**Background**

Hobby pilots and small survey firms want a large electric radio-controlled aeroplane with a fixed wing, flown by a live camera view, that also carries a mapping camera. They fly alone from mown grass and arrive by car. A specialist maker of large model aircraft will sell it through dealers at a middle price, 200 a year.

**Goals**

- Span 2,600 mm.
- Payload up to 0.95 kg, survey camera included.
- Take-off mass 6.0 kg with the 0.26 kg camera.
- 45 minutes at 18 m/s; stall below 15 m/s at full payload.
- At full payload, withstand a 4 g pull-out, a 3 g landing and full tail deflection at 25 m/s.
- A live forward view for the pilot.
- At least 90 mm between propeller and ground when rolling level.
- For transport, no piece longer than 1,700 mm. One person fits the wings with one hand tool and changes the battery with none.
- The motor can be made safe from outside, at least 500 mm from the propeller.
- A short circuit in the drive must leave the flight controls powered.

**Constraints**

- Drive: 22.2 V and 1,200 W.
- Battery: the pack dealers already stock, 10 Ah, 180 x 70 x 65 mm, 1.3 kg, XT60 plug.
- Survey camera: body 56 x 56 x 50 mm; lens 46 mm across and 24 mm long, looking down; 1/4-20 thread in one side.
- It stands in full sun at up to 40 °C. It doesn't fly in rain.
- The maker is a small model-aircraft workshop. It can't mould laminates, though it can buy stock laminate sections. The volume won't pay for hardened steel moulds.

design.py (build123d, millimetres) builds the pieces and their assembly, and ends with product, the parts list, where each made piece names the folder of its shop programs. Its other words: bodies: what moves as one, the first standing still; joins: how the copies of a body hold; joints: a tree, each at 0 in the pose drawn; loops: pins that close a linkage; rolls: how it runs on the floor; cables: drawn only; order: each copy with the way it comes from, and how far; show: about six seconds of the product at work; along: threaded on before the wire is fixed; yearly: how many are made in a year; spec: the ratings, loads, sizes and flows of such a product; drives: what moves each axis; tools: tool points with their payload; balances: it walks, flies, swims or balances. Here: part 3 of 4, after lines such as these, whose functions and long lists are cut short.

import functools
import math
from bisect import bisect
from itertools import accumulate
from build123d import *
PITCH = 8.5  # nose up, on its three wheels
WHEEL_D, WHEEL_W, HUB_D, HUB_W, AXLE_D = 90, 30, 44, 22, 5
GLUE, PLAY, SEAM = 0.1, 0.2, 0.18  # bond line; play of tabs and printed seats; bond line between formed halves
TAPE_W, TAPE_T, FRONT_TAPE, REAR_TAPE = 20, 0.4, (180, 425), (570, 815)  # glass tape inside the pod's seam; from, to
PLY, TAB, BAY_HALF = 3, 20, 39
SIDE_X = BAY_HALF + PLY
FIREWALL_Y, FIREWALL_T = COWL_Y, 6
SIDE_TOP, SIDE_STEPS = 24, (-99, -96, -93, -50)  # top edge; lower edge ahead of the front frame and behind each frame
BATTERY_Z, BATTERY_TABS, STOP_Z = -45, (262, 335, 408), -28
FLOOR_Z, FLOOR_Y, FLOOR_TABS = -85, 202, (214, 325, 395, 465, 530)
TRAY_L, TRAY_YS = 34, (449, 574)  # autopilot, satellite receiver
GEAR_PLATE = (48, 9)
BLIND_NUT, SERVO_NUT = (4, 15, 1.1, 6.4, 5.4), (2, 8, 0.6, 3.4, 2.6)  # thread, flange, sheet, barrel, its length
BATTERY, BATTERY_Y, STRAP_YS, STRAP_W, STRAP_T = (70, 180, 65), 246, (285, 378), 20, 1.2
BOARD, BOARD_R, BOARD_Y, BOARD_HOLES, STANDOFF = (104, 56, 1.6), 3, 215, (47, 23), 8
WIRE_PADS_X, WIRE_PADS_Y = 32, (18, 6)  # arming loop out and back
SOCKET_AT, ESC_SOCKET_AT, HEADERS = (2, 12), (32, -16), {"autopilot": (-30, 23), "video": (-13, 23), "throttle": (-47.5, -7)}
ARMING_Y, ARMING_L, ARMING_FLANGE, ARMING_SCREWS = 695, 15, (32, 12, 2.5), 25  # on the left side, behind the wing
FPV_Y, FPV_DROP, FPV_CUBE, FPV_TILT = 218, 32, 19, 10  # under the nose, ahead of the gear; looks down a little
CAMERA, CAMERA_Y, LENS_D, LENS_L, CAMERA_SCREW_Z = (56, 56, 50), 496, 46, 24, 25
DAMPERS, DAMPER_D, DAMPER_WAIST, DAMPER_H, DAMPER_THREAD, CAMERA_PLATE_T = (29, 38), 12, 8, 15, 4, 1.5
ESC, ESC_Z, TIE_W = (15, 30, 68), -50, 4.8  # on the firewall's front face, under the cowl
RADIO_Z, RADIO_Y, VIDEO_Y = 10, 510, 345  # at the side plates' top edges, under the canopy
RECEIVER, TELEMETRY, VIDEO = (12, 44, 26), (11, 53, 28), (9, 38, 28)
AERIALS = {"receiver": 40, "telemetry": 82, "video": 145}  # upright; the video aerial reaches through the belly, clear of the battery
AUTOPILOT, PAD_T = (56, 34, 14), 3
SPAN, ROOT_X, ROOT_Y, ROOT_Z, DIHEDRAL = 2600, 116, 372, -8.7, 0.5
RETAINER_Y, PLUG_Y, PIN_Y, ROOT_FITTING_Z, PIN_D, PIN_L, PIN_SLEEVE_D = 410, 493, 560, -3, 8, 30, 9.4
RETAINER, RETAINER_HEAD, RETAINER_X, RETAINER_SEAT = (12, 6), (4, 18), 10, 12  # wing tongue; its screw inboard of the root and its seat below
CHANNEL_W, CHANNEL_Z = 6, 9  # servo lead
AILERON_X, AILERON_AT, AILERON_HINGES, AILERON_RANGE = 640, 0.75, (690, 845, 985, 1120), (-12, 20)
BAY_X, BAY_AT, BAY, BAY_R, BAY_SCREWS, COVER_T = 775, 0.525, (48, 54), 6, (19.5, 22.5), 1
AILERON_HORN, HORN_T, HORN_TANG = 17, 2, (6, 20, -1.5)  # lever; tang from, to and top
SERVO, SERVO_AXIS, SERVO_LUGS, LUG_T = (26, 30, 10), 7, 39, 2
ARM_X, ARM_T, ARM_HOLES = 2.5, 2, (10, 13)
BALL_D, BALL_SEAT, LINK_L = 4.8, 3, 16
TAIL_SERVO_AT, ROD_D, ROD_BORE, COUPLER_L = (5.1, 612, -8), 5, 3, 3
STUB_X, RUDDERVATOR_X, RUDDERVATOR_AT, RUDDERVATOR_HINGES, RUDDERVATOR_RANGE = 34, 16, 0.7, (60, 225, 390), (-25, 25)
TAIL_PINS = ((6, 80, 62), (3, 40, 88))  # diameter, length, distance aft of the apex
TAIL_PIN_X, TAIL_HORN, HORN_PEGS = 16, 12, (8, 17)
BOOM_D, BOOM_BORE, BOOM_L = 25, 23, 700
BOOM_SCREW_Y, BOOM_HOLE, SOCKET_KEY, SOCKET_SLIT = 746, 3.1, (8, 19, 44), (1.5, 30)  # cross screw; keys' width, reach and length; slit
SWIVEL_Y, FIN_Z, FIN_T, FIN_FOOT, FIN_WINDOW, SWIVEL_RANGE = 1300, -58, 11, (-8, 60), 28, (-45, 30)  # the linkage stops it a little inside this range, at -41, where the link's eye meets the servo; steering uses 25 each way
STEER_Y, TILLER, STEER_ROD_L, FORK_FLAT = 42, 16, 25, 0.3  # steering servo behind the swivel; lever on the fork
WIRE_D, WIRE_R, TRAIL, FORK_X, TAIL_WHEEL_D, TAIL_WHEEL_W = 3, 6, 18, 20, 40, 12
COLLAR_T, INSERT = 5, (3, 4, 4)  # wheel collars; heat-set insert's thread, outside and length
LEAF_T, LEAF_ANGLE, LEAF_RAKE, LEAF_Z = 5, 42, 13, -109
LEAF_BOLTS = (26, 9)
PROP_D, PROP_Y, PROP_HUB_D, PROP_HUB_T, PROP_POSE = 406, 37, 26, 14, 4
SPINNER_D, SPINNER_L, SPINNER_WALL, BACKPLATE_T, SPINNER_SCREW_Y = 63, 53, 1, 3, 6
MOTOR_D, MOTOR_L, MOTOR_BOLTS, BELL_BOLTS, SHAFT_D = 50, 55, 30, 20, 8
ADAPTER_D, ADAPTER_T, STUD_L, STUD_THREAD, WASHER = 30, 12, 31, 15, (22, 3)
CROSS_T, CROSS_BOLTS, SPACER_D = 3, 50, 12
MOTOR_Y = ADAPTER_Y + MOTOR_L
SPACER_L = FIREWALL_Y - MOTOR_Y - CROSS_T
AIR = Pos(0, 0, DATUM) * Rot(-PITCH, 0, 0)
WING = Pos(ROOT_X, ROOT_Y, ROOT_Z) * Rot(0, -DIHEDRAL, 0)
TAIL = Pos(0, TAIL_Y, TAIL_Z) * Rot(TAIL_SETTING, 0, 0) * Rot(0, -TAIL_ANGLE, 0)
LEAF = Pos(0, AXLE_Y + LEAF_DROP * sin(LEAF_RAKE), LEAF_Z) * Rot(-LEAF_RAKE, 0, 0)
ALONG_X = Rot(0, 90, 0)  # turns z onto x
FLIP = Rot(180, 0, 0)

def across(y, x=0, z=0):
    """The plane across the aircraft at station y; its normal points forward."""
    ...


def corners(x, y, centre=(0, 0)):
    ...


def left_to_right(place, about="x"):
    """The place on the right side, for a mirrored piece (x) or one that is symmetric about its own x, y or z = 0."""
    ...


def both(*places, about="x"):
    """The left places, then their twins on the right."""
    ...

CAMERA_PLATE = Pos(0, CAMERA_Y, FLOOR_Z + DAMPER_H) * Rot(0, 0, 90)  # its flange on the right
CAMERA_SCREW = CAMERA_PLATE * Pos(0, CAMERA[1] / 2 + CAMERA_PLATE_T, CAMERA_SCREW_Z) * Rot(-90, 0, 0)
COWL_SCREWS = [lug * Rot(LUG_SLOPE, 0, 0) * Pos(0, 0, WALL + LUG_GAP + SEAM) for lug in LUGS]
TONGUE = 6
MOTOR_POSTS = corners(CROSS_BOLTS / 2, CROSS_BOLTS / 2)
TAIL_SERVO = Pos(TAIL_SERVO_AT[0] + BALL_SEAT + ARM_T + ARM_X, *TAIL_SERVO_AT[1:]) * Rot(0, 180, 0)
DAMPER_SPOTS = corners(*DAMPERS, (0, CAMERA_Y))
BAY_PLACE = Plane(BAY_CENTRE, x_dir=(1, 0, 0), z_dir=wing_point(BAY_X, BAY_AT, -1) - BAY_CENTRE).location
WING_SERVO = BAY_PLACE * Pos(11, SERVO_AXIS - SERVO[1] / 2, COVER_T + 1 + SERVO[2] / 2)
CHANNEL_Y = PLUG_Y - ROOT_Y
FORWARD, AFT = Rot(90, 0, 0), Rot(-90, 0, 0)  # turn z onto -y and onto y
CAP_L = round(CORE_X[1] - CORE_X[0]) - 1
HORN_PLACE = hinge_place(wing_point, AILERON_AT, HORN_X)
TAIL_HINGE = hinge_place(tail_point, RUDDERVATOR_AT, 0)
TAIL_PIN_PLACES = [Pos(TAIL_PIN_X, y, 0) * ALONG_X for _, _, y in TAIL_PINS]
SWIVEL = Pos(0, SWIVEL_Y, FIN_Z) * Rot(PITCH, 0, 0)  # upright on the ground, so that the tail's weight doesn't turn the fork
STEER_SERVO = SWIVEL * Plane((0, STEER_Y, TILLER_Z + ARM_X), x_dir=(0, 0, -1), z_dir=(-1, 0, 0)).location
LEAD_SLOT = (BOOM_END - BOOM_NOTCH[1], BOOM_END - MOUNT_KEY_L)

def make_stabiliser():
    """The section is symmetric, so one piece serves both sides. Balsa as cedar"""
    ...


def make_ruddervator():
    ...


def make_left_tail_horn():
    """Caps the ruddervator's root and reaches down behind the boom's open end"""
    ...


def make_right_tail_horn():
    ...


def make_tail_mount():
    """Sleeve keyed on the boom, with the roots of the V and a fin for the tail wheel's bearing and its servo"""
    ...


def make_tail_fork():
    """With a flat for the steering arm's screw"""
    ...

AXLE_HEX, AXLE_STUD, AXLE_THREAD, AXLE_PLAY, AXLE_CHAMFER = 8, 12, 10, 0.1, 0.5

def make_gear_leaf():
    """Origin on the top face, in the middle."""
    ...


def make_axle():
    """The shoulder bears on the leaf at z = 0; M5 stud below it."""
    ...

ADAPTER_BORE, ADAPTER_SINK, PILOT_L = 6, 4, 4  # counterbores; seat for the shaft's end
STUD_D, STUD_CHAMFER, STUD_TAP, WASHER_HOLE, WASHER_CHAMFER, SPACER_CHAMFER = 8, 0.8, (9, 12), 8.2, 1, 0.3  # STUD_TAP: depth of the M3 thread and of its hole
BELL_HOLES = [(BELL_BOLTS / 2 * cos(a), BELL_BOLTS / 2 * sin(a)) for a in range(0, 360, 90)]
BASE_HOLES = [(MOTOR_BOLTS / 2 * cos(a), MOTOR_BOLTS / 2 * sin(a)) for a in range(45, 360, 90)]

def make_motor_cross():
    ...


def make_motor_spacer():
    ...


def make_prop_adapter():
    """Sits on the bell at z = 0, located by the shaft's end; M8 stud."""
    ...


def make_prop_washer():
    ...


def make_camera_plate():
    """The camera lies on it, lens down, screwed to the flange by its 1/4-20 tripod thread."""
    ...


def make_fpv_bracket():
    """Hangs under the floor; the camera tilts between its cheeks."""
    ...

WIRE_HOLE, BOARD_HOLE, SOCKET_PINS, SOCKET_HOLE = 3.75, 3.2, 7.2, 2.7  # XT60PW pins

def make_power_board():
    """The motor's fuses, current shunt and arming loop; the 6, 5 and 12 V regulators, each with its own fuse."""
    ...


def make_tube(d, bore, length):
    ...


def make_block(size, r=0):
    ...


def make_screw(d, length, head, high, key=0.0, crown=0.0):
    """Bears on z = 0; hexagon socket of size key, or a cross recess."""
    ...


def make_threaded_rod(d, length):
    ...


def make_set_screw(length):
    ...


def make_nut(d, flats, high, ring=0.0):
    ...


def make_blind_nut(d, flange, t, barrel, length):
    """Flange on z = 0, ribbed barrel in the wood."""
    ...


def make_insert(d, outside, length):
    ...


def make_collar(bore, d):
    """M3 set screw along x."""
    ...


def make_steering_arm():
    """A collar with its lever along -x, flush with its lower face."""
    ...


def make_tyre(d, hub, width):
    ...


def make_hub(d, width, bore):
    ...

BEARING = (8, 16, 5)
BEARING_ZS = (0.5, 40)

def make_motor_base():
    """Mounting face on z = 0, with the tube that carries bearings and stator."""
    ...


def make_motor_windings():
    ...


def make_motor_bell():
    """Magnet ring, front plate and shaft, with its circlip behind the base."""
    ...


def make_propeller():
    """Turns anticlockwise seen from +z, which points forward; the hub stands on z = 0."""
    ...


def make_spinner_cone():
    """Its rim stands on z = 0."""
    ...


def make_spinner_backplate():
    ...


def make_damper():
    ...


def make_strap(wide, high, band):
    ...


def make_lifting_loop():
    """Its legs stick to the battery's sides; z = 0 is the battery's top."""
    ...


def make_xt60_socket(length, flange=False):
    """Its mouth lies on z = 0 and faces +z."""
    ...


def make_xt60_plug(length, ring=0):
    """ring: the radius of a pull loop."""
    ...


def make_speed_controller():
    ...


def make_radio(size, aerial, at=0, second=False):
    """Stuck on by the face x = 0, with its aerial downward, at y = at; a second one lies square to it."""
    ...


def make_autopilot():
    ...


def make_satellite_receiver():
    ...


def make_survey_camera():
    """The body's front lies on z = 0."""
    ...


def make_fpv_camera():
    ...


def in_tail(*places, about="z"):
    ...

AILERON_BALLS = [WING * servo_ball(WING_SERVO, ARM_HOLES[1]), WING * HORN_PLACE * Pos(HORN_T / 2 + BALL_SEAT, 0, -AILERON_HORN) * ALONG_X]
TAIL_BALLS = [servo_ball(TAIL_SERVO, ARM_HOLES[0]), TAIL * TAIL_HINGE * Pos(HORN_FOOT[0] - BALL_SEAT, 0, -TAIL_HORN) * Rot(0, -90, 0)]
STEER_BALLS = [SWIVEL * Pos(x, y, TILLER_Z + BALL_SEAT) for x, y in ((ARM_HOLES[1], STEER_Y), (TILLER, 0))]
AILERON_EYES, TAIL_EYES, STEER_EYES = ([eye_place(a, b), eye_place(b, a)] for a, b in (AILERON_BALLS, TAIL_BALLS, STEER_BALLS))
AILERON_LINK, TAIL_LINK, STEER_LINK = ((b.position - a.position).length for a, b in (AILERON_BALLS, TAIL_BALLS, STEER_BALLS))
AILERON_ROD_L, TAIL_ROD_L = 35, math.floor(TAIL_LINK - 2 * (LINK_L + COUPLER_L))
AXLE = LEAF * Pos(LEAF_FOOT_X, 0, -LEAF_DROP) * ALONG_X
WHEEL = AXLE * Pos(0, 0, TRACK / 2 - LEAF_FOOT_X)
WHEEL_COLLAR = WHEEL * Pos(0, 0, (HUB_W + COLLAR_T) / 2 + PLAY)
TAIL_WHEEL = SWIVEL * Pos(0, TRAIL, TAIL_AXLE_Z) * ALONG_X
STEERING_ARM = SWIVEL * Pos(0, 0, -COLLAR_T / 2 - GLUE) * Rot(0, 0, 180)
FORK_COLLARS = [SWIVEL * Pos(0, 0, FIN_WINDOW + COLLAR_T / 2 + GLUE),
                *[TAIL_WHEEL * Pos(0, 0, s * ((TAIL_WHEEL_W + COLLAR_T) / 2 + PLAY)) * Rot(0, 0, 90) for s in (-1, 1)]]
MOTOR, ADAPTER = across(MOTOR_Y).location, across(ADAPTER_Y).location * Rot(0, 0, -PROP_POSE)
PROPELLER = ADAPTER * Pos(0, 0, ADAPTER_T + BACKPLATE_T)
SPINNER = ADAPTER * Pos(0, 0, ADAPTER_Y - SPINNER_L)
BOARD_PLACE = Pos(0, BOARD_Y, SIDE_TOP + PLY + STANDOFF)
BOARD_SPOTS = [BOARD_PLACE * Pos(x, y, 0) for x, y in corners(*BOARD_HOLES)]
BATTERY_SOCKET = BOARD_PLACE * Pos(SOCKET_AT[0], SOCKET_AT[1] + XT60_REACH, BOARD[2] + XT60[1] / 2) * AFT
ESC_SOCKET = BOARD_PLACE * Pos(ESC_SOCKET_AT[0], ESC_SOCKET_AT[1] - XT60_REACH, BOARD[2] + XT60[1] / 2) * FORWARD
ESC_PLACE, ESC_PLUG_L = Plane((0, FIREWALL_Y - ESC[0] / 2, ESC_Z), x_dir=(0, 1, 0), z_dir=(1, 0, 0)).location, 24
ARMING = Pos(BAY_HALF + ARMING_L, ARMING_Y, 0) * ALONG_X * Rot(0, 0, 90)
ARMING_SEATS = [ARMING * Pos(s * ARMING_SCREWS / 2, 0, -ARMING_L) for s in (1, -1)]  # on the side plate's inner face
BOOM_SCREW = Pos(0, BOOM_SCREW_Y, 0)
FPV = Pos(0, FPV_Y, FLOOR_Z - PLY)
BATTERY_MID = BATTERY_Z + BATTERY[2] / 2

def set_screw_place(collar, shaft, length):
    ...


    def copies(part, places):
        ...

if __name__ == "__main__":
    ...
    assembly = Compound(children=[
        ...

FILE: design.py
        AIR * BOOM_SCREW * Pos(0, 0, -SOCKET_KEY[1]) * FLIP * make_screw(3, 40, 5.5, 3, 2.5),  # Boom screw-1
        AIR * BOOM_SCREW * Pos(0, 0, SOCKET_KEY[1]) * make_insert(*INSERT),  # Boom insert-1
        AIR * make_tail_mount(),  # Tail mount-1
        *copies(make_stabiliser(), in_tail(Pos())),  # Stabiliser
        *copies(make_ruddervator(), in_tail(Pos())),  # Ruddervator
        AIR * TAIL * make_left_tail_horn(),  # Left tail horn-1
        AIR * left_to_right(TAIL) * make_right_tail_horn(),  # Right tail horn-1
        *copies(make_tube(TAIL_PINS[0][0], 0, TAIL_PINS[0][1]), in_tail(TAIL_PIN_PLACES[0], about="x")),  # Tail spar
        *copies(make_tube(TAIL_PINS[1][0], 0, TAIL_PINS[1][1]), in_tail(TAIL_PIN_PLACES[1], about="x")),  # Tail pin
        AIR * SWIVEL * make_tail_fork(),  # Tail fork-1
        AIR * TAIL_WHEEL * make_hub(TAIL_WHEEL_D / 2, TAIL_WHEEL_W, WIRE_D + GLUE),  # Tail hub-1
        AIR * TAIL_WHEEL * make_tyre(TAIL_WHEEL_D, TAIL_WHEEL_D / 2, TAIL_WHEEL_W),  # Tail tyre-1
        *copies(make_collar(WIRE_D + GLUE, 8), FORK_COLLARS),  # Fork collar
        AIR * STEERING_ARM * make_steering_arm(),  # Steering arm-1
        AIR * set_screw_place(STEERING_ARM, WIRE_D - 2 * FORK_FLAT, 4) * make_set_screw(4),  # Arm screw-1
        AIR * STEER_EYES[0] * Pos((STEER_LINK + STEER_ROD_L) / 2, 0, 0) * ALONG_X * make_threaded_rod(2, STEER_ROD_L),  # Steering rod-1

        AIR * LEAF * make_gear_leaf(),  # Gear leaf-1
        *copies(make_screw(4, 16, 7.6, 2.2, 2.5, 1.8), [LEAF * Pos(x, y, -LEAF_T) * FLIP for x, y in corners(*LEAF_BOLTS)]),  # Gear screw
        *copies(make_blind_nut(*BLIND_NUT), [LEAF * Pos(x, y, GEAR_PLATE[1]) for x, y in corners(*LEAF_BOLTS)] + [across(FIREWALL_Y + FIREWALL_T).location * Pos(x, y, 0) * FLIP for x, y in MOTOR_POSTS]),  # Blind nut
        *copies(make_axle(), both(AXLE)),  # Axle
        *copies(make_nut(5, 8, 4.7, 1.5), both(AXLE * Pos(0, 0, -LEAF_T) * FLIP)),  # Axle nut
        *copies(make_hub(HUB_D, HUB_W, AXLE_D), both(WHEEL)),  # Wheel hub
        *copies(make_tyre(WHEEL_D, HUB_D, WHEEL_W), both(WHEEL)),  # Tyre
        *copies(make_collar(AXLE_D, 11), both(WHEEL_COLLAR, about="y")),  # Wheel collar
        *copies(make_set_screw(3), both(set_screw_place(WHEEL_COLLAR, AXLE_D - AXLE_PLAY, 3)) + [set_screw_place(collar, WIRE_D, 3) for collar in FORK_COLLARS]),  # Set screw

        AIR * MOTOR * make_motor_base(),  # Motor base-1
        AIR * MOTOR * make_motor_windings(),  # Motor windings-1
        *copies(make_tube(BEARING[1], BEARING[0], BEARING[2]), [MOTOR * Pos(0, 0, z) for z in BEARING_ZS]),  # Motor bearing
        AIR * MOTOR * Rot(0, 0, -PROP_POSE) * make_motor_bell(),  # Motor bell-1
        AIR * MOTOR * Pos(0, 0, -CROSS_T / 2) * make_motor_cross(),  # Motor cross-1
        *copies(make_screw(4, 8, 7.6, 2.2, 2.5, 1.8), [MOTOR * Pos(x, y, -CROSS_T) * FLIP for x, y in BASE_HOLES]),  # Motor screw
        *copies(make_motor_spacer(), [MOTOR * Pos(x, y, -CROSS_T - SPACER_L) for x, y in MOTOR_POSTS]),  # Motor spacer
        *copies(make_screw(4, 60, 7, 4, 3), [MOTOR * Pos(x, y, 0) for x, y in MOTOR_POSTS]),  # Mount screw
        AIR * ADAPTER * make_prop_adapter(),  # Prop adapter-1
        *copies(make_screw(3, 12, 5.5, 3, 2.5), [ADAPTER * Pos(x, y, ADAPTER_T - ADAPTER_SINK) for x, y in BELL_HOLES]),  # Adapter screw
        AIR * ADAPTER * Pos(0, 0, ADAPTER_T) * make_spinner_backplate(),  # Spinner backplate-1
        AIR * PROPELLER * make_propeller(),  # Propeller-1
        AIR * PROPELLER * Pos(0, 0, PROP_HUB_T) * make_prop_washer(),  # Prop washer-1
        AIR * PROPELLER * Pos(0, 0, PROP_HUB_T + WASHER[1]) * make_nut(8, 13, 6.8, 2.4),  # Prop nut-1
        AIR * SPINNER * make_spinner_cone(),  # Spinner cone-1
        AIR * SPINNER * Pos(0, 0, SPINNER_L - SPINNER_SCREW_Y) * make_screw(3, 25, 5.5, 3, 2.5),  # Spinner screw-1

        AIR * BOARD_PLACE * make_power_board(),  # Power board-1
        *copies(make_nut(3, 5.5, STANDOFF), [spot * Pos(0, 0, -STANDOFF) for spot in BOARD_SPOTS]),  # Standoff
        *copies(make_screw(3, 6, 5.7, 1.65, 2, 1.3), [spot * Pos(0, 0, -STANDOFF - PLY) * FLIP for spot in BOARD_SPOTS] + [spot * Pos(0, 0, BOARD[2]) for spot in BOARD_SPOTS]),  # Board screw
        AIR * BATTERY_SOCKET * make_xt60_socket(20),  # Battery socket-1
        AIR * BATTERY_SOCKET * make_xt60_plug(12),  # Battery plug-1
        AIR * Pos(0, BATTERY_Y + BATTERY[1] / 2, BATTERY_MID) * make_block(BATTERY, 3),  # Battery-1
        *copies(make_strap(BATTERY[0], BATTERY[2] + PLY, STRAP_W), [Pos(0, y, BATTERY_MID - PLY / 2) for y in STRAP_YS]),  # Battery strap
        AIR * Pos(0, BATTERY_Y + BATTERY[1] / 2, BATTERY_Z + BATTERY[2]) * make_lifting_loop(),  # Lifting loop-1
        AIR * ARMING * make_xt60_socket(ARMING_L, True),  # Arming socket-1
        AIR * ARMING * make_xt60_plug(12, 10.5),  # Arming plug-1
        *copies(make_screw(2, 6, 3.8, 2, 1.5), [seat * Pos(0, 0, PLY + ARMING_FLANGE[2]) for seat in ARMING_SEATS]),  # Flange screw
        *copies(make_blind_nut(*SERVO_NUT), [seat * FLIP for seat in ARMING_SEATS]),  # Flange nut
        AIR * ESC_PLACE * make_speed_controller(),  # Speed controller-1
        AIR * ESC_PLACE * Pos(FIREWALL_T / 2, 0, 0) * FORWARD * make_strap(ESC[0] + FIREWALL_T, ESC[1], TIE_W),  # Cable tie-1
        AIR * ESC_SOCKET * make_xt60_socket(20),  # Controller socket-1
        AIR * ESC_SOCKET * make_xt60_plug(ESC_PLUG_L),  # Controller plug-1
        AIR * Pos(0, TRAY_YS[0], SIDE_TOP + PAD_T / 2) * make_block((*AUTOPILOT[:2], PAD_T)),  # Damping pad-1
        AIR * Pos(0, TRAY_YS[0], SIDE_TOP + PAD_T) * make_autopilot(),  # Autopilot-1
        AIR * Pos(0, TRAY_YS[1], SIDE_TOP) * make_satellite_receiver(),  # Satellite receiver-1
        AIR * Pos(SIDE_X, RADIO_Y, RADIO_Z) * make_radio(RECEIVER, AERIALS["receiver"], 16, True),  # Control receiver-1
        AIR * Pos(-SIDE_X, RADIO_Y, RADIO_Z) * Rot(0, 0, 180) * make_radio(TELEMETRY, AERIALS["telemetry"], -21),  # Telemetry radio-1
        AIR * Pos(-SIDE_X, VIDEO_Y, RADIO_Z) * Rot(0, 0, 180) * make_radio(VIDEO, AERIALS["video"]),  # Video transmitter-1
        AIR * FPV * make_fpv_bracket(),  # FPV bracket-1
        AIR * FPV * Pos(0, 0, -FPV_DROP) * Rot(FPV_TILT, 0, 0) * make_fpv_camera(),  # FPV camera-1
        *copies(make_screw(2, 6, 3.8, 2, 1.5), both(FPV * Pos(FPV_CUBE / 2 + 3, 0, -FPV_DROP) * ALONG_X)),  # FPV screw
        AIR * CAMERA_PLATE * make_camera_plate(),  # Camera plate-1
        *copies(make_damper(), [Pos(x, y, FLOOR_Z) for x, y in DAMPER_SPOTS]),  # Camera damper
        *copies(make_screw(3, 6, 5.7, 1.65, 2, 1.3), [Pos(x, y, FLOOR_Z - PLY) * FLIP for x, y in DAMPER_SPOTS]),  # Floor screw
        *copies(make_screw(3, 5, 5.7, 1.65, 2, 1.3), [Pos(x, y, FLOOR_Z + DAMPER_H + CAMERA_PLATE_T) for x, y in DAMPER_SPOTS]),  # Plate screw
        AIR * CAMERA_PLATE * Pos(0, 0, CAMERA_PLATE_T) * make_survey_camera(),  # Survey camera-1
        AIR * CAMERA_SCREW * make_screw(6.35, 6.5, 11, 3.4, 4, 2.5),  # Camera screw-1
    ])


# ---------------------------------------------------------------- product

def at(*point):
    """An aircraft point or place, on the ground."""
    return [round(v, 3) for v in (AIR * (point[0] if len(point) == 1 else Pos(*point))).position]


def way(*direction):
    """An aircraft direction, on the ground."""
    return [round(v, 5) for v in (Rot(-PITCH, 0, 0) * Pos(Vector(*direction))).position]


def axis(place, name="z"):
    return way(getattr(Plane(place), name + "_dir"))


def back(direction):
    return [-v for v in direction]


def times(direction, length):
    return [v * length for v in direction]


def named(name, *numbers):
    return [f"{name}-{n}" for n in numbers]


def first(name, count, start=1):
    return named(name, *range(start, start + count))


def made(name, material, finish):
    return {name: {"folder": name.lower().replace(" ", "_"), "material": material, "finish": finish}}


def pair(name, material, finish):
    return {**made("Left " + name, material, finish), **made("Right " + name, material, finish)}


def bought(name, material, finish, grams, *threads, **more):
    return {"bought": name, "material": material, "finish": finish, "grams": grams, **({"threads": list(threads)} if threads else {}), **more}


def thread(d, start, end, male=False):
    return {"male": male, "d": d, "pitch": {2: 0.4, 3: 0.5, 4: 0.7, 5: 0.8, 6.35: 1.27, 8: 1.25}[d], "from": list(start), "to": list(end)}


def put(copies, direction=None, travel=30):
    return {"put": [copies] if isinstance(copies, str) else copies, **({"from": direction, "travel": travel} if direction else {})}


def led(copies, *path):
    return {"put": [copies] if isinstance(copies, str) else copies, "path": list(path)}


def group(name, *steps):
    return {"group": name, "steps": list(steps)}


def glued(one, *others):
    return [[one, other, "glue"] for other in others]


def cable(d, finish, *points, side=1, place=Pos()):
    """Through points (x, y, z, direction) of a place in the aircraft; side -1 mirrors it to the right."""
    def entry(x, y, z, direction):
        here, ahead = ((place * Pos(Vector(x, y, z) + Vector(direction).normalized() * k)).position for k in (0, 1))
        return ["airframe", at(side * here.X, here.Y, here.Z), way(side * (ahead - here).X, (ahead - here).Y, (ahead - here).Z)]
    return {"d": d, "finish": finish, "through": [entry(*point) for point in points]}


GREY, DARK, WOOD = "#b8c4ce paint", "#23282e paint", "birch plywood"
CARBON = ("carbon fibre", "black plastic")
MOTOR_NAME, SERVO_NAME = "brushless outrunner motor 5055, 380 KV, 22.2 V, 60 A 1300 W, shaft 8", "hobby servo, flat wing type 30 x 10 x 26, metal gears, ball bearing, 6 V 1 A, 0.6 N m"
LINK_NAME, HINGE_NAME = "ball link M2, tapped 4.8 ball", "hinge point 2.5 mm, nylon with steel pin"
WHEEL_NAME, TAIL_WHEEL_NAME = "model aircraft wheel 90 x 30, bore 5, rubber on nylon hub", "model aircraft tail wheel 40 x 12, bore 3, rubber on nylon hub"

PLYWOOD = ["Side plate", "Firewall", "Front frame", "Wing frame", "Rear frame", "Boom frame", "End frame", "Battery tray", "Battery stop", "Floor", "Power tray",
           "Avionics tray", "Servo rail", "Hatch rail", "Gear plate", "Spar web", "Rear spar", "Root rib", "Sleeve plug"]
STANDARD = {"Cowl screw": "TAPPING 2.9x9.5", "Bay screw": "TAPPING 2.2x6.5", "Magnet": "MAGNET 6x3", "Aileron rod": f"ROD M2x{AILERON_ROD_L}", "Link screw": "ISO4762 M2x6",
            "FPV screw": "ISO4762 M2x6", "Servo screw": "ISO4762 M2x6", "Rod nut": "ISO4032 M2", "Arm screw": "ISO4026 M3x4", "Set screw": "ISO4026 M3x3",
            "Steering rod": f"ROD M2x{STEER_ROD_L}", "Wing screw": "ISO7380 M4x16", "Boom screw": "ISO4762 M3x40", "Boom insert": "INSERT M3x4", "Flange screw": "ISO4762 M2x6",
            "Gear screw": "ISO7380 M4x16", "Axle nut": "ISO7040 M5", "Motor screw": "ISO7380 M4x8", "Mount screw": "ISO4762 M4x60", "Adapter screw": "ISO4762 M3x12",
            "Prop nut": "ISO7040 M8", "Spinner screw": "ISO4762 M3x25", "Board screw": "ISO7380 M3x6", "Floor screw": "ISO7380 M3x6", "Plate screw": "ISO7380 M3x5"}
pieces = {
    **{name: entry for piece in PLYWOOD for name, entry in made(piece, "plywood", WOOD).items()},
    **made("Upper shell", "ABS", GREY), **made("Lower shell", "ABS", GREY), **made("Cowl", "ABS", GREY), **made("Battery hatch", "PA12", GREY), **made("Canopy", "PA12", DARK),
    **made("Cowl lug", "PA12", "white plastic"), **made("Boom socket", "PA12", "white plastic"), **made("FPV bracket", "PA12", DARK), **pair("root fairing", "PA12", DARK),
    **pair("upper skin", "ABS", GREY), **pair("lower skin", "ABS", GREY), **pair("front core", "foam", "white plastic"), **pair("rear core", "foam", "white plastic"),
    **pair("wing tip", "PA12", GREY), **pair("servo frame", "PA12", "white plastic"), **pair("aileron", "cedar", GREY),
    **pair("sleeve block", "PA12", "white plastic"),
    **made("Servo cover", "ABS", GREY), **made("Aileron horn", "phenolic laminate", "#c9c08a plastic"),
    **made("Tail mount", "PA12", GREY), **made("Stabiliser", "cedar", GREY), **made("Ruddervator", "cedar", GREY), **pair("tail horn", "PA12", GREY),
    **made("Tail fork", "stainless spring steel 301", "stainless steel"), **made("Gear leaf", "aluminium 7075-T6", "black anodised"),
    **made("Motor cross", "aluminium 6061-T6", "aluminium"), **made("Motor spacer", "aluminium 6061-T6", "aluminium"), **made("Prop washer", "aluminium 7075-T6", "aluminium"),
    **made("Camera plate", "aluminium 5052-H32", "aluminium"), **made("Power board", "FR4", "green plastic"),
    "Wing tongue": {"folder": "wing_tongue", "material": "aluminium 6061-T6", "finish": "aluminium", "threads": [thread(4, (-RETAINER_X, 0, -RETAINER[1] / 2), (-RETAINER_X, 0, RETAINER[1] / 2))]},
    "Axle": {"folder": "axle", "material": "alloy steel 42CrMo4", "finish": "zinc steel", "threads": [thread(5, (0, 0, -AXLE_STUD), (0, 0, AXLE_THREAD - AXLE_STUD), True)]},
    "Prop adapter": {"folder": "prop_adapter", "material": "aluminium 7075-T6", "finish": "aluminium",
                     "threads": [thread(8, (0, 0, ADAPTER_T + STUD_L), (0, 0, ADAPTER_T + STUD_L - STUD_THREAD), True), thread(3, (0, 0, ADAPTER_T + STUD_L), (0, 0, ADAPTER_T + STUD_L - STUD_TAP[0]))]},
    **{name: {"bought": size} for name, size in STANDARD.items()},
    "Joiner": bought("carbon tube 25 x 22 x 800", *CARBON, 137),
    "Boom": bought(f"carbon tube 25 x 23 x {BOOM_L}, ends drilled and notched", *CARBON, 82),
    "Pod sleeve": bought("glass sleeve tube for a 25 mm joiner, 231 long", "glass fibre", "#c9c08a plastic", 20),
    "Pin sleeve": bought("carbon sleeve tube for an 8 mm pin, 231 long", *CARBON, 6),
    "Wing sleeve": bought("glass sleeve tube for a 25 mm joiner, 288 long", "glass fibre", "#c9c08a plastic", 25),
    "Spar cap": bought(f"pultruded carbon strip 10 x 1 x {CAP_L}", *CARBON, 18),
    **{name + " seam tape": bought(f"woven glass tape {TAPE_W} x {b - a}, laid in epoxy", "glass fibre", "#c9c08a plastic", 3, flexible=True) for name, (a, b) in (("Front", FRONT_TAPE), ("Rear", REAR_TAPE))},
    "Wing pin": bought("carbon rod 8 x 30", *CARBON, 2.3),
    "Tail spar": bought("carbon rod 6 x 80", *CARBON, 3.5),
    "Tail pin": bought("carbon rod 3 x 40", *CARBON, 0.4),
    "Tail rod": bought(f"carbon tube 5 x 3 x {TAIL_ROD_L}", *CARBON, 14),
    "Rod coupler": bought("pushrod coupler M2 for a 3 mm bore", "brass", "brass", 1.4, thread(2, (0, 0, -COUPLER_L), (0, 0, -COUPLER_L - 9), True)),
    "Link ball": bought(LINK_NAME, "brass", "brass", 0.4, thread(2, (0, 0, -BALL_SEAT), (0, 0, 1.9))),
    "Link eye": bought(LINK_NAME, "nylon", "black plastic", 0.3, thread(2, (LINK_L, 0, 0), (LINK_L - 10, 0, 0))),
    "Hinge fork": bought(HINGE_NAME, "nylon", "white plastic", 0.15),
    "Hinge eye": bought(HINGE_NAME, "nylon", "white plastic", 0.1),
    "Servo case": bought(SERVO_NAME, "aluminium", "#b0201e plastic", 21),
    "Servo output": bought(SERVO_NAME, "steel", "black plastic", 2),
    "Blind nut": bought("flanged blind nut M4, 6.5 high, ribbed barrel", "mild steel", "zinc steel", 1.9, thread(4, (0, 0, -5.4), (0, 0, 1.1))),
    **{name: bought("flanged blind nut M2, 3.2 high, ribbed barrel", "mild steel", "zinc steel", 0.4, thread(2, (0, 0, -2.6), (0, 0, 0.6))) for name in ("Servo nut", "Flange nut")},
    "Camera screw": bought("camera screw 1/4-20 x 6.5, hexagon socket", "stainless steel 303", "stainless steel", 3.5, thread(6.35, (0, 0, 0), (0, 0, -6.5), True)),
    "Wheel hub": bought(WHEEL_NAME, "nylon", "black plastic", 24),
    "Tyre": bought(WHEEL_NAME, "rubber", "black rubber", 46),
    "Tail hub": bought(TAIL_WHEEL_NAME, "nylon", "black plastic", 3),
    "Tail tyre": bought(TAIL_WHEEL_NAME, "rubber", "black rubber", 7),
    "Wheel collar": bought("wheel collar 5 x 11 x 5, M3", "brass", "nickel", 3, thread(3, (5.5, 0, 0), (2.5, 0, 0))),
    "Fork collar": bought("wheel collar 3 x 8 x 5, M3", "brass", "nickel", 1.6, thread(3, (4, 0, 0), (1.5, 0, 0))),
    "Steering arm": bought("tail wheel steering arm for 3 mm wire, lever 16, M3", "aluminium", "black anodised", 1.5, thread(3, (5, 0, 0), (1.5, 0, 0))),
    "Motor base": bought(MOTOR_NAME, "aluminium", "black anodised", 39, *[thread(4, (x, y, 0), (x, y, 7)) for x, y in BASE_HOLES]),
    "Motor windings": bought(MOTOR_NAME, "copper on silicon steel", "copper", 150),
    "Motor bearing": bought(MOTOR_NAME, "bearing steel", "stainless steel", 4),
    "Motor bell": bought(MOTOR_NAME, "aluminium and steel", "grey anodised", 128, *[thread(3, (x, y, MOTOR_L), (x, y, MOTOR_L - 7)) for x, y in BELL_HOLES]),
    "Propeller": bought("electric propeller 16 x 10 inch, two blades, bore 8", "PA6-GF30", "#c8c8c4 plastic", 48),
    "Spinner cone": bought("spinner cone 63 mm, aluminium, two blades", "aluminium", "#d81e1e paint", 20),
    "Spinner backplate": bought("spinner backplate 63 mm, aluminium, bore 8", "aluminium", "#d81e1e paint", 21),
    "Battery": bought("lithium polymer battery pack 6S 22.2 V 10 Ah 15C, with protection, thermistor and balance lead", "lithium polymer", "#2450a0 plastic", 1300),
    "Battery strap": bought("hook-and-loop battery strap 20 x 330", "fabric", "black fabric", 5, flexible=True),
    "Lifting loop": bought("self-adhesive webbing pull loop 20 x 180", "fabric", "red fabric", 3, flexible=True),
    "Cable tie": bought("cable tie 4.8 x 200, nylon, 220 N", "PA6", "black plastic", 1, flexible=True),
    "Controller socket": bought("XT60PW-F board socket, 60 A", "PA6", "yellow plastic", 4),
    "Controller plug": bought("XT60H cable plug with sheath, 60 A", "PA6", "yellow plastic", 5),
    "Battery socket": bought("XT60PW board socket, 60 A", "PA6", "yellow plastic", 4),
    "Battery plug": bought("XT60 cable plug, 60 A", "PA6", "yellow plastic", 4),
    "Arming socket": bought("XT60 panel socket, 60 A", "PA6", "yellow plastic", 6),
    "Arming plug": bought("XT60 arming plug with pull loop, 60 A, the stop switch", "PA6", "red plastic", 6),
    "Wing socket": bought("six-pin wing connector, socket", "PA6", "green plastic", 2),
    "Wing plug": bought("six-pin wing connector, plug", "PA6", "green plastic", 2),
    "Speed controller": bought("brushless speed controller 80 A, 6S", "aluminium", "black anodised", 78),
    "Autopilot": bought("autopilot with gyros, accelerometers and barometer, 5 V 2 W", "ABS", "dark grey plastic", 34),
    "Damping pad": bought("self-adhesive damping foam pad 56 x 34 x 3", "foam", "black rubber", 1),
    "Satellite receiver": bought("GNSS receiver with compass, 5 V 0.3 W", "ABS", "dark grey plastic", 20),
    "Control receiver": bought("2.4 GHz control receiver with two aerials, 5 V 0.5 W", "ABS", "black plastic", 14),
    "Telemetry radio": bought("915 MHz telemetry radio with quarter-wave whip, 5 V 0.5 W", "ABS", "black plastic", 22),
    "Video transmitter": bought("5.8 GHz video transmitter with dipole on a 145 mm stem, 12 V 3 W", "aluminium", "black anodised", 26),
    "FPV camera": bought("FPV camera 19 mm with 3.6 mm lens, 12 V 1 W", "ABS", "black plastic", 9, *[thread(2, (s * FPV_CUBE / 2, 0, 0), (s * (FPV_CUBE / 2 - 4), 0, 0)) for s in (1, -1)]),
    "Survey camera": bought("survey camera 24 MP with 25 mm lens, 5 V 4 W", "aluminium", "dark grey anodised", 260,
                            thread(6.35, (0, CAMERA[1] / 2, CAMERA_SCREW_Z - CAMERA_PLATE_T), (0, CAMERA[1] / 2 - 6.5, CAMERA_SCREW_Z - CAMERA_PLATE_T))),
    "Camera damper": bought("silicone gel vibration mount 12 x 15 M3, two tapped holes, 1.7 N/mm", "silicone", "#3a6ea5 rubber", 2.5,
                            thread(3, (0, 0, 0), (0, 0, DAMPER_THREAD)), thread(3, (0, 0, DAMPER_H), (0, 0, DAMPER_H - DAMPER_THREAD))),
    "Standoff": bought("brass board spacer M3, 8 long, tapped through", "brass", "brass", 1.4, thread(3, (0, 0, 0), (0, 0, STANDOFF))),
}

UP, DOWN, AHEAD, ASTERN, LEFT, RIGHT = way(0, 0, 1), way(0, 0, -1), way(0, -1, 0), way(0, 1, 0), way(1, 0, 0), way(-1, 0, 0)
SIDE_PLATES, SHELLS = first("Side plate", 2), ["Upper shell-1", "Lower shell-1"]
SEAM_TAPES = first("Front seam tape", 2) + first("Rear seam tape", 2)
RING_FRAMES = ["Firewall-1", "Front frame-1", "Wing frame-1", "Rear frame-1", "Boom frame-1", "End frame-1"]
SERVO_STALL, SERVO_RATED, SERVO_SPEED = 0.6, 0.2, 400


def servo_drive(joint, servo, lever):
    return {"joint": joint, "by": [f"Servo case-{servo}", f"Servo output-{servo}"], "rated": round(SERVO_RATED * lever, 2), "peak": round(SERVO_STALL * lever, 2), "speed": round(SERVO_SPEED / lever), "brake": False}


bodies = {
    "airframe": [],
    "propeller": ["Motor bell-1", "Prop adapter-1", *first("Adapter screw", 4), "Spinner backplate-1", "Propeller-1", "Prop washer-1", "Prop nut-1", "Spinner cone-1", "Spinner screw-1"],
    "tail fork": ["Tail fork-1", *first("Fork collar", 3), *first("Set screw", 3, 3), "Steering arm-1", "Arm screw-1", "Link ball-10", "Link screw-10"],
    "steering servo": ["Servo output-5", "Link ball-9", "Link screw-9"],
    "steering rod": ["Steering rod-1", *named("Rod nut", 5, 6), *named("Link eye", 9, 10)],
    "tail wheel": ["Tail hub-1", "Tail tyre-1"],
}
joints = [
    {"name": "propeller", "type": "hinge", "on": "airframe", "moves": "propeller", "at": at(MOTOR), "axis": AHEAD},
    {"name": "tail swivel", "type": "hinge", "on": "airframe", "moves": "tail fork", "at": at(SWIVEL), "axis": axis(SWIVEL), "range": list(SWIVEL_RANGE)},
    {"name": "steering servo", "type": "hinge", "on": "airframe", "moves": "steering servo", "at": at(STEER_SERVO), "axis": axis(SWIVEL)},
    {"name": "steering rod", "type": "ball", "on": "steering servo", "moves": "steering rod", "at": at(STEER_BALLS[0]), "axis": axis(SWIVEL)},
    {"name": "tail wheel", "type": "hinge", "on": "tail fork", "moves": "tail wheel", "at": at(TAIL_WHEEL), "axis": LEFT},
]
# At 22.2 V the propeller, standing, takes 1.32 N m and 54 A at 7,400 rpm; on a fuller pack the autopilot holds the drive to the same 1,200 W. The autopilot mixes the rudder into the steering servo.
drives = [{"joint": "propeller", "by": ["Motor base-1", "Motor bell-1"], "rated": 1.1, "peak": 1.36, "speed": 7500 * 6, "brake": False},
          servo_drive("tail swivel", 5, TILLER / ARM_HOLES[1])]
loops = [{"between": ["steering rod", "tail fork"], "type": "ball", "at": at(STEER_BALLS[1]), "axis": axis(SWIVEL)}]
# Screws into metal are set with medium thread locker; the nuts on the propeller and the axles lock themselves.
joins = [
    *[join for plate in SIDE_PLATES for join in glued(plate, *RING_FRAMES, "Battery tray-1", "Battery stop-1", "Floor-1", "Power tray-1", *first("Avionics tray", 2), *first("Servo rail", 2), "Gear plate-1", "Pod sleeve-1", "Pin sleeve-1")],
    *[join for rail in first("Hatch rail", 2) for join in glued(rail, *RING_FRAMES[:4])],
    *glued("Lower shell-1", *RING_FRAMES), *glued("Upper shell-1", *first("Hatch rail", 2)),
    *[join for shell in SHELLS for join in glued(shell, "Left root fairing-1", "Right root fairing-1", *SEAM_TAPES)],
    *glued(*SHELLS), *glued("Boom socket-1", "Boom frame-1", "End frame-1"), *glued("Tail mount-1", "Boom-1"), *glued("Firewall-1", *first("Cowl lug", 4)),
    ["Boom insert-1", "Boom socket-1", "press"],
    *glued("Hatch rail-1", *first("Magnet", 3)), *glued("Hatch rail-2", *first("Magnet", 3, 4)),
    *glued("Battery hatch-1", *named("Magnet", 7, 10)), *glued("Canopy-1", *named("Magnet", 8, 9, 11, 12)),
    *[[f"Magnet-{k}", f"Magnet-{k + 6}", "magnet"] for k in range(1, 7)],
    *glued("Gear plate-1", *first("Blind nut", 4)), *glued("Firewall-1", *first("Blind nut", 4, 5)),
    *glued("Servo rail-1", *named("Servo nut", 1, 3)), *glued("Servo rail-2", *named("Servo nut", 2, 4)),
    *glued("Floor-1", "FPV bracket-1"), *glued("Side plate-1", *first("Flange nut", 2)), *glued("Battery-1", "Lifting loop-1"),
    # Controller, radios, autopilot and satellite receiver stick on with mounting tape and peel off for service
    *glued("Firewall-1", "Speed controller-1"), *glued("Side plate-1", "Control receiver-1"), *glued("Side plate-2", "Telemetry radio-1", "Video transmitter-1"),
    *glued("Damping pad-1", "Avionics tray-1", "Autopilot-1"), *glued("Avionics tray-2", "Satellite receiver-1"),
    *[["Cable tie-1", held, "tie"] for held in ("Speed controller-1", "Firewall-1")],
    *[[f"{name} socket-1", "Power board-1", "solder"] for name in ("Battery", "Controller")],
    *[[f"{name} plug-1", f"{name} socket-1", "press"] for name in ("Battery", "Controller", "Arming")],  # held by their split contact pins and pulled by hand
    *[[strap, held, "tie"] for strap in first("Battery strap", 2) for held in ("Battery-1", "Battery tray-1")],  # closed by hook and loop
]
wing_steps, tail_steps, linkage_steps, gear_steps = [], [], [], []

for k, Side in enumerate(("Left", "Right")):
    side, n, out = Side.lower(), k + 1, (LEFT, RIGHT)[k]
    here = lambda place, about="x": both(place, about=about)[k]
    own = lambda name: f"{Side} {name}-1"
    wing, aileron_hinge, tail_hinge, bay = here(WING), here(WING * HORN_PLACE), here(TAIL * TAIL_HINGE), here(WING * BAY_PLACE)
    span, panel = axis(here(WING, "y"), "x"), axis(here(TAIL, "y"), "x")
    ribs, caps = first("Root rib", 3, 3 * k + 1), first("Spar cap", 2, 2 * k + 1)
    hinges = {"aileron": range(4 * k + 1, 4 * k + 5), "ruddervator": range(3 * k + 9, 3 * k + 12)}
    links = {"aileron": (2 * k + 1, 2 * k + 2), "ruddervator": (2 * k + 5, 2 * k + 6)}
    couplers = first("Rod coupler", 2, 2 * k + 1)

    # Each control surface: servo arm, pushrod on two balls, horn. Positive angles raise the trailing edge.
    for surface, servo, parts, rod, hinge, case, balls, travel, lever in (
        ("aileron", n, [own("aileron"), f"Aileron horn-{n}"], [f"Aileron rod-{n}", *first("Rod nut", 2, 2 * k + 1)], aileron_hinge, WING * WING_SERVO, AILERON_BALLS, AILERON_RANGE, AILERON_HORN / ARM_HOLES[1]),
        ("ruddervator", n + 2, [f"Ruddervator-{n}", own("tail horn")], [f"Tail rod-{n}", *couplers], tail_hinge, TAIL_SERVO, TAIL_BALLS, RUDDERVATOR_RANGE, TAIL_HORN / ARM_HOLES[0]),
    ):
        name, (near, far) = f"{side} {surface}", links[surface]
        bodies[name] = [*parts, *named("Hinge eye", *hinges[surface]), f"Link ball-{far}", f"Link screw-{far}"]
        bodies[name + " servo"] = [f"Servo output-{servo}", f"Link ball-{near}", f"Link screw-{near}"]
        bodies[name + " rod"] = [*rod, *named("Link eye", near, far)]
        joints += [
            {"name": name, "type": "hinge", "on": "airframe", "moves": name, "at": at(hinge), "axis": axis(hinge, "x"), "range": list(travel)},
            {"name": name + " servo", "type": "hinge", "on": "airframe", "moves": name + " servo", "at": at(here(case)), "axis": axis(here(case), "x")},
            {"name": name + " rod", "type": "ball", "on": name + " servo", "moves": name + " rod", "at": at(here(balls[0])), "axis": axis(here(balls[0]))},
        ]
        loops.append({"between": [name + " rod", name], "type": "ball", "at": at(here(balls[1])), "axis": axis(here(balls[1]))})
        drives.append(servo_drive(name, servo, lever))
        joins += glued(parts[0], parts[1], *named("Hinge eye", *hinges[surface]))
    bodies[side + " wheel"] = [f"Wheel hub-{n}", f"Tyre-{n}"]
    joints.append({"name": side + " wheel", "type": "hinge", "on": "airframe", "moves": side + " wheel", "at": at(here(WHEEL)), "axis": LEFT})

    joins += [
        *glued(own("root fairing"), "Pod sleeve-1", "Pin sleeve-1", f"Wing socket-{n}"),
        *glued(f"Spar web-{n}", *caps, own("front core"), own("rear core"), own("sleeve block"), ribs[2]),
        *glued(ribs[1], ribs[0], ribs[2], f"Wing sleeve-{n}", f"Wing pin-{n}", f"Wing plug-{n}", f"Wing tongue-{n}"),
        *glued(f"Wing sleeve-{n}", own("sleeve block"), own("front core"), f"Sleeve plug-{n}"), *glued(own("sleeve block"), *caps),
        *glued(own("rear core"), f"Rear spar-{n}", own("servo frame"), ribs[2]),
        # The skins are bonded to the ribs, spars and sleeve block too, across 0.3 to 0.5 of thickened epoxy
        *[join for skin in (own("upper skin"), own("lower skin")) for join in glued(skin, own("front core"), own("rear core"), own("wing tip"))],
        *glued(own("upper skin"), own("lower skin")),
        *glued(f"Rear spar-{n}", *named("Hinge fork", *hinges["aileron"])),
        *glued("Tail mount-1", f"Tail spar-{n}", f"Tail pin-{n}", f"Stabiliser-{n}"),
        *glued(f"Stabiliser-{n}", f"Tail spar-{n}", f"Tail pin-{n}", *named("Hinge fork", *hinges["ruddervator"])),
        *glued(f"Tail rod-{n}", *couplers),
    ]

    link = lambda j: [f"Link eye-{j}", f"Link ball-{j}"]
    points = lambda surface: named("Hinge fork", *hinges[surface]) + named("Hinge eye", *hinges[surface])
    rod_way, tail_rod_way = (axis(here(eyes[0], "y"), "x") for eyes in (AILERON_EYES, TAIL_EYES))
    wing_steps += [
        group(side + " wing",
              put(f"Spar web-{n}"), put(caps[0], axis(wing)), put(caps[1], back(axis(wing))), put(own("rear core"), ASTERN), put(own("sleeve block"), AHEAD),
              put(own("front core"), AHEAD, 110), put(f"Rear spar-{n}", axis(aileron_hinge, "y"), 70),
              group(side + " root", put(ribs[2]), put(ribs[1], back(span)), put(ribs[0], back(span)), put(f"Wing tongue-{n}", out, 40), put([f"Wing pin-{n}", f"Wing plug-{n}"], back(out))),
              group(side + " sleeve", put(f"Wing sleeve-{n}"), put(f"Sleeve plug-{n}", out)),
              put("@" + side + " root", back(span)), put("@" + side + " sleeve", back(out), 300), put(own("servo frame"), back(axis(wing)), 40),
              put(own("upper skin"), axis(wing), 40), put(own("lower skin"), back(axis(wing)), 40), put(own("wing tip"), span),
              group(side + " aileron", put(own("aileron")), put(f"Aileron horn-{n}", back(axis(aileron_hinge))), put(points("aileron"), back(axis(aileron_hinge, "y")))),
              put("@" + side + " aileron", axis(aileron_hinge, "y"), 80),
              put([f"Servo case-{n}", f"Servo output-{n}"], back(axis(bay))), put(first("Bay screw", 2, 6 * k + 1), back(axis(bay))),
              put(f"Servo cover-{n}", back(axis(bay))), put(first("Bay screw", 4, 6 * k + 3), back(axis(bay))),
              group(side + " aileron rod", put(f"Aileron rod-{n}"), put(f"Rod nut-{2 * k + 1}", back(rod_way)), put(f"Rod nut-{2 * k + 2}", rod_way),
                    put(link(2 * k + 1), back(rod_way)), put(link(2 * k + 2), rod_way)),
              put("@" + side + " aileron rod", back(axis(bay))),
              *[put(f"Link screw-{j}", back(axis(here(ball))), 12) for j, ball in zip(links["aileron"], AILERON_BALLS)]),
        put("@" + side + " wing", out, 300),
        put(f"Wing screw-{n}", DOWN),
    ]
    tail_steps += [put([f"Tail spar-{n}", f"Tail pin-{n}"], panel), put(f"Stabiliser-{n}", panel, 90)]
    linkage_steps += [
        group(side + " tail rod", put(f"Tail rod-{n}"), put(couplers[0], back(tail_rod_way)), put(couplers[1], tail_rod_way), put(link(2 * k + 5), back(tail_rod_way)), put(link(2 * k + 6), tail_rod_way)),
        led("@" + side + " tail rod", times(way((-1, 1)[k] * 0.8, 0, 1.6), 1), times(tail_rod_way, 900)),
    ]
    gear_steps += [put(f"Axle-{n}", out), put(f"Axle nut-{n}", back(out), 12), put([f"Wheel hub-{n}", f"Tyre-{n}"], out, 40), put(f"Wheel collar-{n}", out), put(f"Set screw-{n}", axis(here(WHEEL_COLLAR, "y"), "x"), 6)]

for k, Side in enumerate(("Left", "Right")):
    side, tail_hinge, panel = Side.lower(), both(TAIL * TAIL_HINGE)[k], axis(both(TAIL, about="y")[k], "x")
    numbers = range(3 * k + 9, 3 * k + 12)
    linkage_steps += [
        group(side + " ruddervator", put(f"Ruddervator-{k + 1}"), put(f"{Side} tail horn-1", back(panel)), put(named("Hinge fork", *numbers) + named("Hinge eye", *numbers), back(axis(tail_hinge, "y")))),
        led("@" + side + " ruddervator", times(axis(tail_hinge, "y"), 14), times(axis(both(TAIL * TAIL_HINGE, about="y")[k], "x"), 20), times(ASTERN, 150)),
        put(f"Link screw-{2 * k + 6}", back(axis(both(TAIL_BALLS[1])[k])), 12),
    ]

LEAF_UP, STEER_WAY = axis(LEAF), axis(STEER_EYES[0], "x")
order = [
    put("Side plate-2"), put(["Battery tray-1", "Floor-1", *first("Servo rail", 2)], LEFT, 90), put("Battery stop-1", LEFT, 90), put("Side plate-1", LEFT),
    group("gear plate", put("Gear plate-1"), put(first("Blind nut", 4), LEAF_UP)), put("@gear plate", back(LEAF_UP)),
    put("Front frame-1", ASTERN, 400), put("Wing frame-1", ASTERN, 270), put("Rear frame-1", ASTERN, 150),
    group("firewall", put("Firewall-1"), put(first("Blind nut", 4, 5), ASTERN), put(first("Cowl lug", 4), AHEAD)), put("@firewall", AHEAD),
    group("boom frame", put("Boom frame-1"), group("boom socket", put("Boom socket-1"), put("Boom insert-1", UP)), put("@boom socket", AHEAD, 120), put("End frame-1", ASTERN, 60)),
    put("@boom frame", ASTERN, 80), put(first("Flange nut", 2), RIGHT, 8), put("Arming socket-1", LEFT), put(first("Flange screw", 2), LEFT),
    put(first("Servo nut", 4), UP, 110), put(named("Servo case", 3, 4) + named("Servo output", 3, 4), DOWN, 100), put(first("Servo screw", 4), DOWN, 100),
    group("tail", put("Tail mount-1"), *tail_steps, put("Boom-1", AHEAD, 80),
          group("tail wheel", put("Tail fork-1"), put("Fork collar-3", RIGHT), put("Set screw-5", axis(FORK_COLLARS[2], "x"), 6),
                put(["Tail hub-1", "Tail tyre-1"], RIGHT), put("Fork collar-2", RIGHT), put("Set screw-4", axis(FORK_COLLARS[1], "x"), 6),
                put("Steering arm-1", axis(SWIVEL), 50), put("Arm screw-1", RIGHT, 8)),
          put("Fork collar-1", LEFT), put("@tail wheel", back(axis(SWIVEL)), 50), put("Set screw-3", LEFT, 10),
          put(["Servo case-5", "Servo output-5"], LEFT), put(named("Bay screw", 13, 14), LEFT),
          group("steering rod", put("Steering rod-1"), put("Rod nut-5", back(STEER_WAY)), put("Rod nut-6", STEER_WAY),
                put(["Link eye-9", "Link ball-9"], back(STEER_WAY)), put(["Link eye-10", "Link ball-10"], STEER_WAY)),
          put("@steering rod", LEFT), put(named("Link screw", 9, 10), back(axis(SWIVEL)), 12)),
    put("@tail", ASTERN, 130), *linkage_steps,
    group("camera plate", put("Camera plate-1"), put(first("Camera damper", 4), DOWN), put(first("Plate screw", 4), UP)),
    put("@camera plate", UP, 200), put(first("Floor screw", 4), DOWN), put(["Pod sleeve-1", "Pin sleeve-1"], LEFT, 240),
    group("power tray", put("Power tray-1"), put(first("Standoff", 4), UP), put(first("Board screw", 4), DOWN),
          group("power board", put("Power board-1"), put(["Battery socket-1", "Controller socket-1"], UP)), put("@power board", UP), put(first("Board screw", 4, 5), UP)),
    put("@power tray", UP, 80), put(first("Avionics tray", 2), UP, 80), put(["Damping pad-1", "Satellite receiver-1"], UP, 80), put("Autopilot-1", UP, 80),
    put(first("Hatch rail", 2), UP, 50), put(first("Magnet", 6), UP),
    group("lower shell", put("Lower shell-1"), put(SEAM_TAPES[::2], UP), put(SEAM_TAPES[1::2], UP)), put("@lower shell", DOWN, 140), put("Upper shell-1", UP, 110),
    put("Boom screw-1", DOWN, 80), put("Link screw-5", LEFT, 90), put("Link screw-7", RIGHT, 90),
    put(["Control receiver-1", "Telemetry radio-1", "Video transmitter-1"], UP, 250),
    *[step for name, k, out in (("Left", 1, LEFT), ("Right", 2, RIGHT)) for step in (put(f"{name} root fairing-1", out, 60), put(f"Wing socket-{k}", out))],
    group("FPV camera", put("FPV bracket-1"), put("FPV camera-1", DOWN), put("FPV screw-1", LEFT), put("FPV screw-2", RIGHT)), put("@FPV camera", DOWN, 40),
    group("main gear", put("Gear leaf-1"), *gear_steps), put("@main gear", back(LEAF_UP), 40), put(first("Gear screw", 4), back(LEAF_UP)),
    group("motor", put(["Motor base-1", "Motor windings-1", *first("Motor bearing", 2), "Motor bell-1"]), put("Motor cross-1", ASTERN), put(first("Motor screw", 4), ASTERN),
          put("Prop adapter-1", AHEAD), put(first("Adapter screw", 4), AHEAD, 50)),
    put("Speed controller-1", AHEAD), {"put": ["Cable tie-1"], "in_place": "tied"}, put("Controller plug-1", AHEAD, 40),
    put(first("Motor spacer", 4), AHEAD), put("@motor", AHEAD), put(first("Mount screw", 4), AHEAD, 70),
    put("Cowl-1", AHEAD, 160), *[put(f"Cowl screw-{k + 1}", axis(screw)) for k, screw in enumerate(COWL_SCREWS)],
    put("Joiner-1", LEFT, 560), *wing_steps,
    put("Survey camera-1", UP, 220), put("Camera screw-1", RIGHT, 70),
    group("battery", put("Battery-1"), put("Lifting loop-1", UP, 50)), put("@battery", UP, 160), {"put": first("Battery strap", 2), "in_place": "wound"}, led("Battery plug-1", times(ASTERN, 10), times(UP, 80)),
    group("battery hatch", put("Battery hatch-1"), put(named("Magnet", 7, 10), DOWN)), led("@battery hatch", times(ASTERN, TONGUE + 2), times(UP, 50)),
    group("canopy", put("Canopy-1"), put(named("Magnet", 8, 9, 11, 12), DOWN)), put("@canopy", UP, 50),
    put("Spinner backplate-1", AHEAD, 40), put("Propeller-1", AHEAD, 40), put("Prop washer-1", AHEAD), put("Prop nut-1", AHEAD), put("Spinner cone-1", AHEAD, 40), put("Spinner screw-1", AHEAD),
    put("Arming plug-1", LEFT),
]

# Rails, all. The battery's 22.2 V (25.2 V when full) enters the power board by the XT60 and divides there into four fused branches,
# so that a short in the drive leaves the flight controls alive.
# 22.2 V 54 A, 12 AWG: 60 A of fuses > shunt > arming plug, which stops the motor when pulled > board > XT60 > 80 A controller > three phases > motor, without brake or encoder.
# 6 V 5 A, 4 A fuse ahead of its regulator: by the autopilot's servo rail to the five servos, each with its pulse line; the wing leads part at the root plugs.
# 5 V 3 A, 2 A fuse: autopilot, and from it the control receiver, telemetry radio, satellite receiver and survey camera, each with its data lines.
# 12 V 1 A, 2 A fuse: video transmitter, and from it the FPV camera with its video line.
# A lead's cores are drawn as one cable, without its plugs and ties; the motor's phases part at bullet plugs behind the motor
# The autopilot's lead also carries the current and voltage readings, and the throttle pulse, which the board passes to the controller; the autopilot holds the drive to 1,200 W.
X, Y, Z, NX, NY, NZ = (1, 0, 0), (0, 1, 0), (0, 0, 1), (-1, 0, 0), (0, -1, 0), (0, 0, -1)
RED, BLACK, ORANGE, POWER_D, LEAD_D = "red rubber", "black rubber", "orange rubber", 4.5, 2.5
BOARD_Z, PILOT_X, PILOT_Y, PILOT_Z = BOARD_PLACE.position.Z, AUTOPILOT[0] / 2, TRAY_YS[0], SIDE_TOP + PAD_T + AUTOPILOT[2] / 2
PILOT_BACK, PLUG_AT, BOARD_TOP = PILOT_Y + AUTOPILOT[1] / 2, (BATTERY_SOCKET * Pos(0, 0, 12)).position, BOARD_Z + BOARD[2]
ESC_X, ESC_Y, ESC_PLUG_AT = ESC[2] / 2, ESC_PLACE.position.Y, (ESC_SOCKET * Pos(0, 0, ESC_PLUG_L)).position
PAD_YS, PIN_X, BOOM_LEAD_Z = [BOARD_Y + y for y in WIRE_PADS_Y], SOCKET_PINS / 2, -9.5
PILOT_HEADER, VIDEO_HEADER, THROTTLE_HEADER = ((x, BOARD_Y + y, BOARD_TOP) for x, y in HEADERS.values())
cables = [
    *[cable(POWER_D, colour, (PLUG_AT.X + x, 416, BATTERY_Z + BATTERY[2], Z), (PLUG_AT.X + x, 392, 44, NY), (PLUG_AT.X + x, PLUG_AT.Y, PLUG_AT.Z, NY)) for colour, x in ((RED, PIN_X), (BLACK, -PIN_X))],
    *[cable(POWER_D, RED, (WIRE_PADS_X, y, BOARD_Z, NZ), (WIRE_PADS_X - 2, y - 4, z + 20, NZ), (46, y - 2, z, X), (x, 252, z, Y), (x, 560, z, Y), (53, 652, z, Y),
            (40, pin - 7, z, (-2, 1, 0)), (24, pin, -15, Z), (BAY_HALF, pin, 0, X))
      for y, x, z, pin in ((PAD_YS[0], 62, -29, ARMING_Y - PIN_X), (PAD_YS[1], 64, -35, ARMING_Y + PIN_X))],
    *[cable(POWER_D, colour, (ESC_X, ESC_Y, ESC_Z - k * PIN_X, X), (53 + k * PIN_X, 156, -28, (0, -1, 2)), (46 + k * PIN_X, 134, 20, (-1, 0, 3)),
            (ESC_PLUG_AT.X + k * PIN_X, ESC_PLUG_AT.Y, ESC_PLUG_AT.Z, Y)) for colour, k in ((RED, 1), (BLACK, -1))],
    cable(1.5, "white rubber", (-ESC_X, ESC_Y + 3, ESC_Z + 13, NX), (-58, 176, -20, (0, 2, 1)), (-60, 200, 24, Z), (-54, THROTTLE_HEADER[1], 50, X), (*THROTTLE_HEADER, NZ)),
    *[cable(POWER_D, colour, (-ESC_X, ESC_Y, ESC_Z - 6 * k, NX), (-50, 147, ESC_Z - 6 * k, NY), (-26, 122, ESC_Z - 6 * k, (4, -1, 0)), (6 * k, MOTOR_Y - 3.5, -21.5, Z))
      for k, colour in ((1, RED), (0, "yellow rubber"), (-1, BLACK))],
    cable(4, BLACK, (*PILOT_HEADER, Z), (-36, 254, 56, (-1, 3, 0)), (-60, 296, 38, Y), (-60, 428, PILOT_Z, Y), (-42, PILOT_Y - 4, PILOT_Z, X), (-PILOT_X, PILOT_Y - 4, PILOT_Z, X)),
    cable(LEAD_D, BLACK, (*VIDEO_HEADER, Z), (-22, 250, 49, (-1, 1, 0)), (-55, 296, 24, Y), (-54, 306, 22, (0, 1, -0.4)), (-47, VIDEO_Y - VIDEO[1] / 2, RADIO_Z + 6, Y)),
    cable(LEAD_D, BLACK, (-47, VIDEO_Y - 12, RADIO_Z - VIDEO[2] / 2, NZ), (-55, 302, -45, NY), (-41, 270, -67, (1, -1, 0)), (-12, FPV_Y + 6, -72, (2, -1, 0)), (0, FPV_Y, -84, NZ),
          (0, FPV_Y, FLOOR_Z - PLY - FPV_DROP + FPV_CUBE / 2, NZ)),
    *[cable(LEAD_D, BLACK, (PILOT_X, PILOT_Y + 10, PILOT_Z - 3, X), (46, 478, 36, Y), (48, RADIO_Y - 14, RADIO_Z + size[2] / 2, NZ), side=side) for side, size in ((1, RECEIVER), (-1, TELEMETRY))],
    cable(LEAD_D, BLACK, (PILOT_X, PILOT_Y + 14, PILOT_Z + 4, X), (38, 476, 43, Y), (36, 535, 43, Y), (31, 560, 41, Y), (TRAY_L / 2, TRAY_YS[1] + 4, SIDE_TOP + 5, NX)),
    cable(LEAD_D, BLACK, (0, PILOT_BACK, PILOT_Z, Y), (0, CAMERA_Y - 8, 12, NZ), (0, CAMERA_Y - 8, CAMERA_PLATE.position.Z + CAMERA_PLATE_T + CAMERA[2], NZ)),
    cable(LEAD_D, ORANGE, (-PILOT_X, PILOT_Y + 14, PILOT_Z + 4, NX), (-38, 476, 42, Y), (-35, 520, 24, (0, 2, -1)), (-30, 560, 9, Y), (-4, 584, -6, (1, 2, -1)), (0, 600, BOOM_LEAD_Z, Y),
          (0, 690, BOOM_LEAD_Z, Y), (3.4, BOOM_SCREW_Y, BOOM_LEAD_Z, Y), (0, 800, BOOM_LEAD_Z, Y), (0, LEAD_SLOT[0] - 1, BOOM_LEAD_Z, Y), (0, LEAD_SLOT[0] + 6.5, -17, NZ), (0, LEAD_SLOT[0] + 6.5, -26.8, NZ)),
    *[lead for side in (1, -1) for lead in (
        cable(LEAD_D, ORANGE, (PILOT_X, PILOT_Y + 14, PILOT_Z, X), (40, 477, 37, Y), (38, 535, 38, Y), (35, 560, 38, Y), (34, 590, 32, (0, 2, -1)), (34, TAIL_SERVO_AT[1] + 2, TAIL_SERVO_AT[2] + SERVO[2] / 2, NZ), side=side),
        cable(LEAD_D, ORANGE, (PILOT_X, PILOT_Y + 4, PILOT_Z + 3, X), (62, 470, 26, (1, 2, -2)), (82, PLUG_Y, ROOT_FITTING_Z, X), (ROOT_X - 12, PLUG_Y, ROOT_FITTING_Z, X), side=side),
        cable(LEAD_D, ORANGE, (3 * PLY - GLUE, CHANNEL_Y, CHANNEL_Z - 4, X), (BAY_X - 60, CHANNEL_Y, CHANNEL_Z - 4, X), (BAY_X - BAY[0] / 2, CHANNEL_Y + 1.5, CHANNEL_Z - 5, X),
              (WING_SERVO.position.X - SERVO[0], CHANNEL_Y + 2.5, CHANNEL_Z - 6, X), side=side, place=WING))],
]
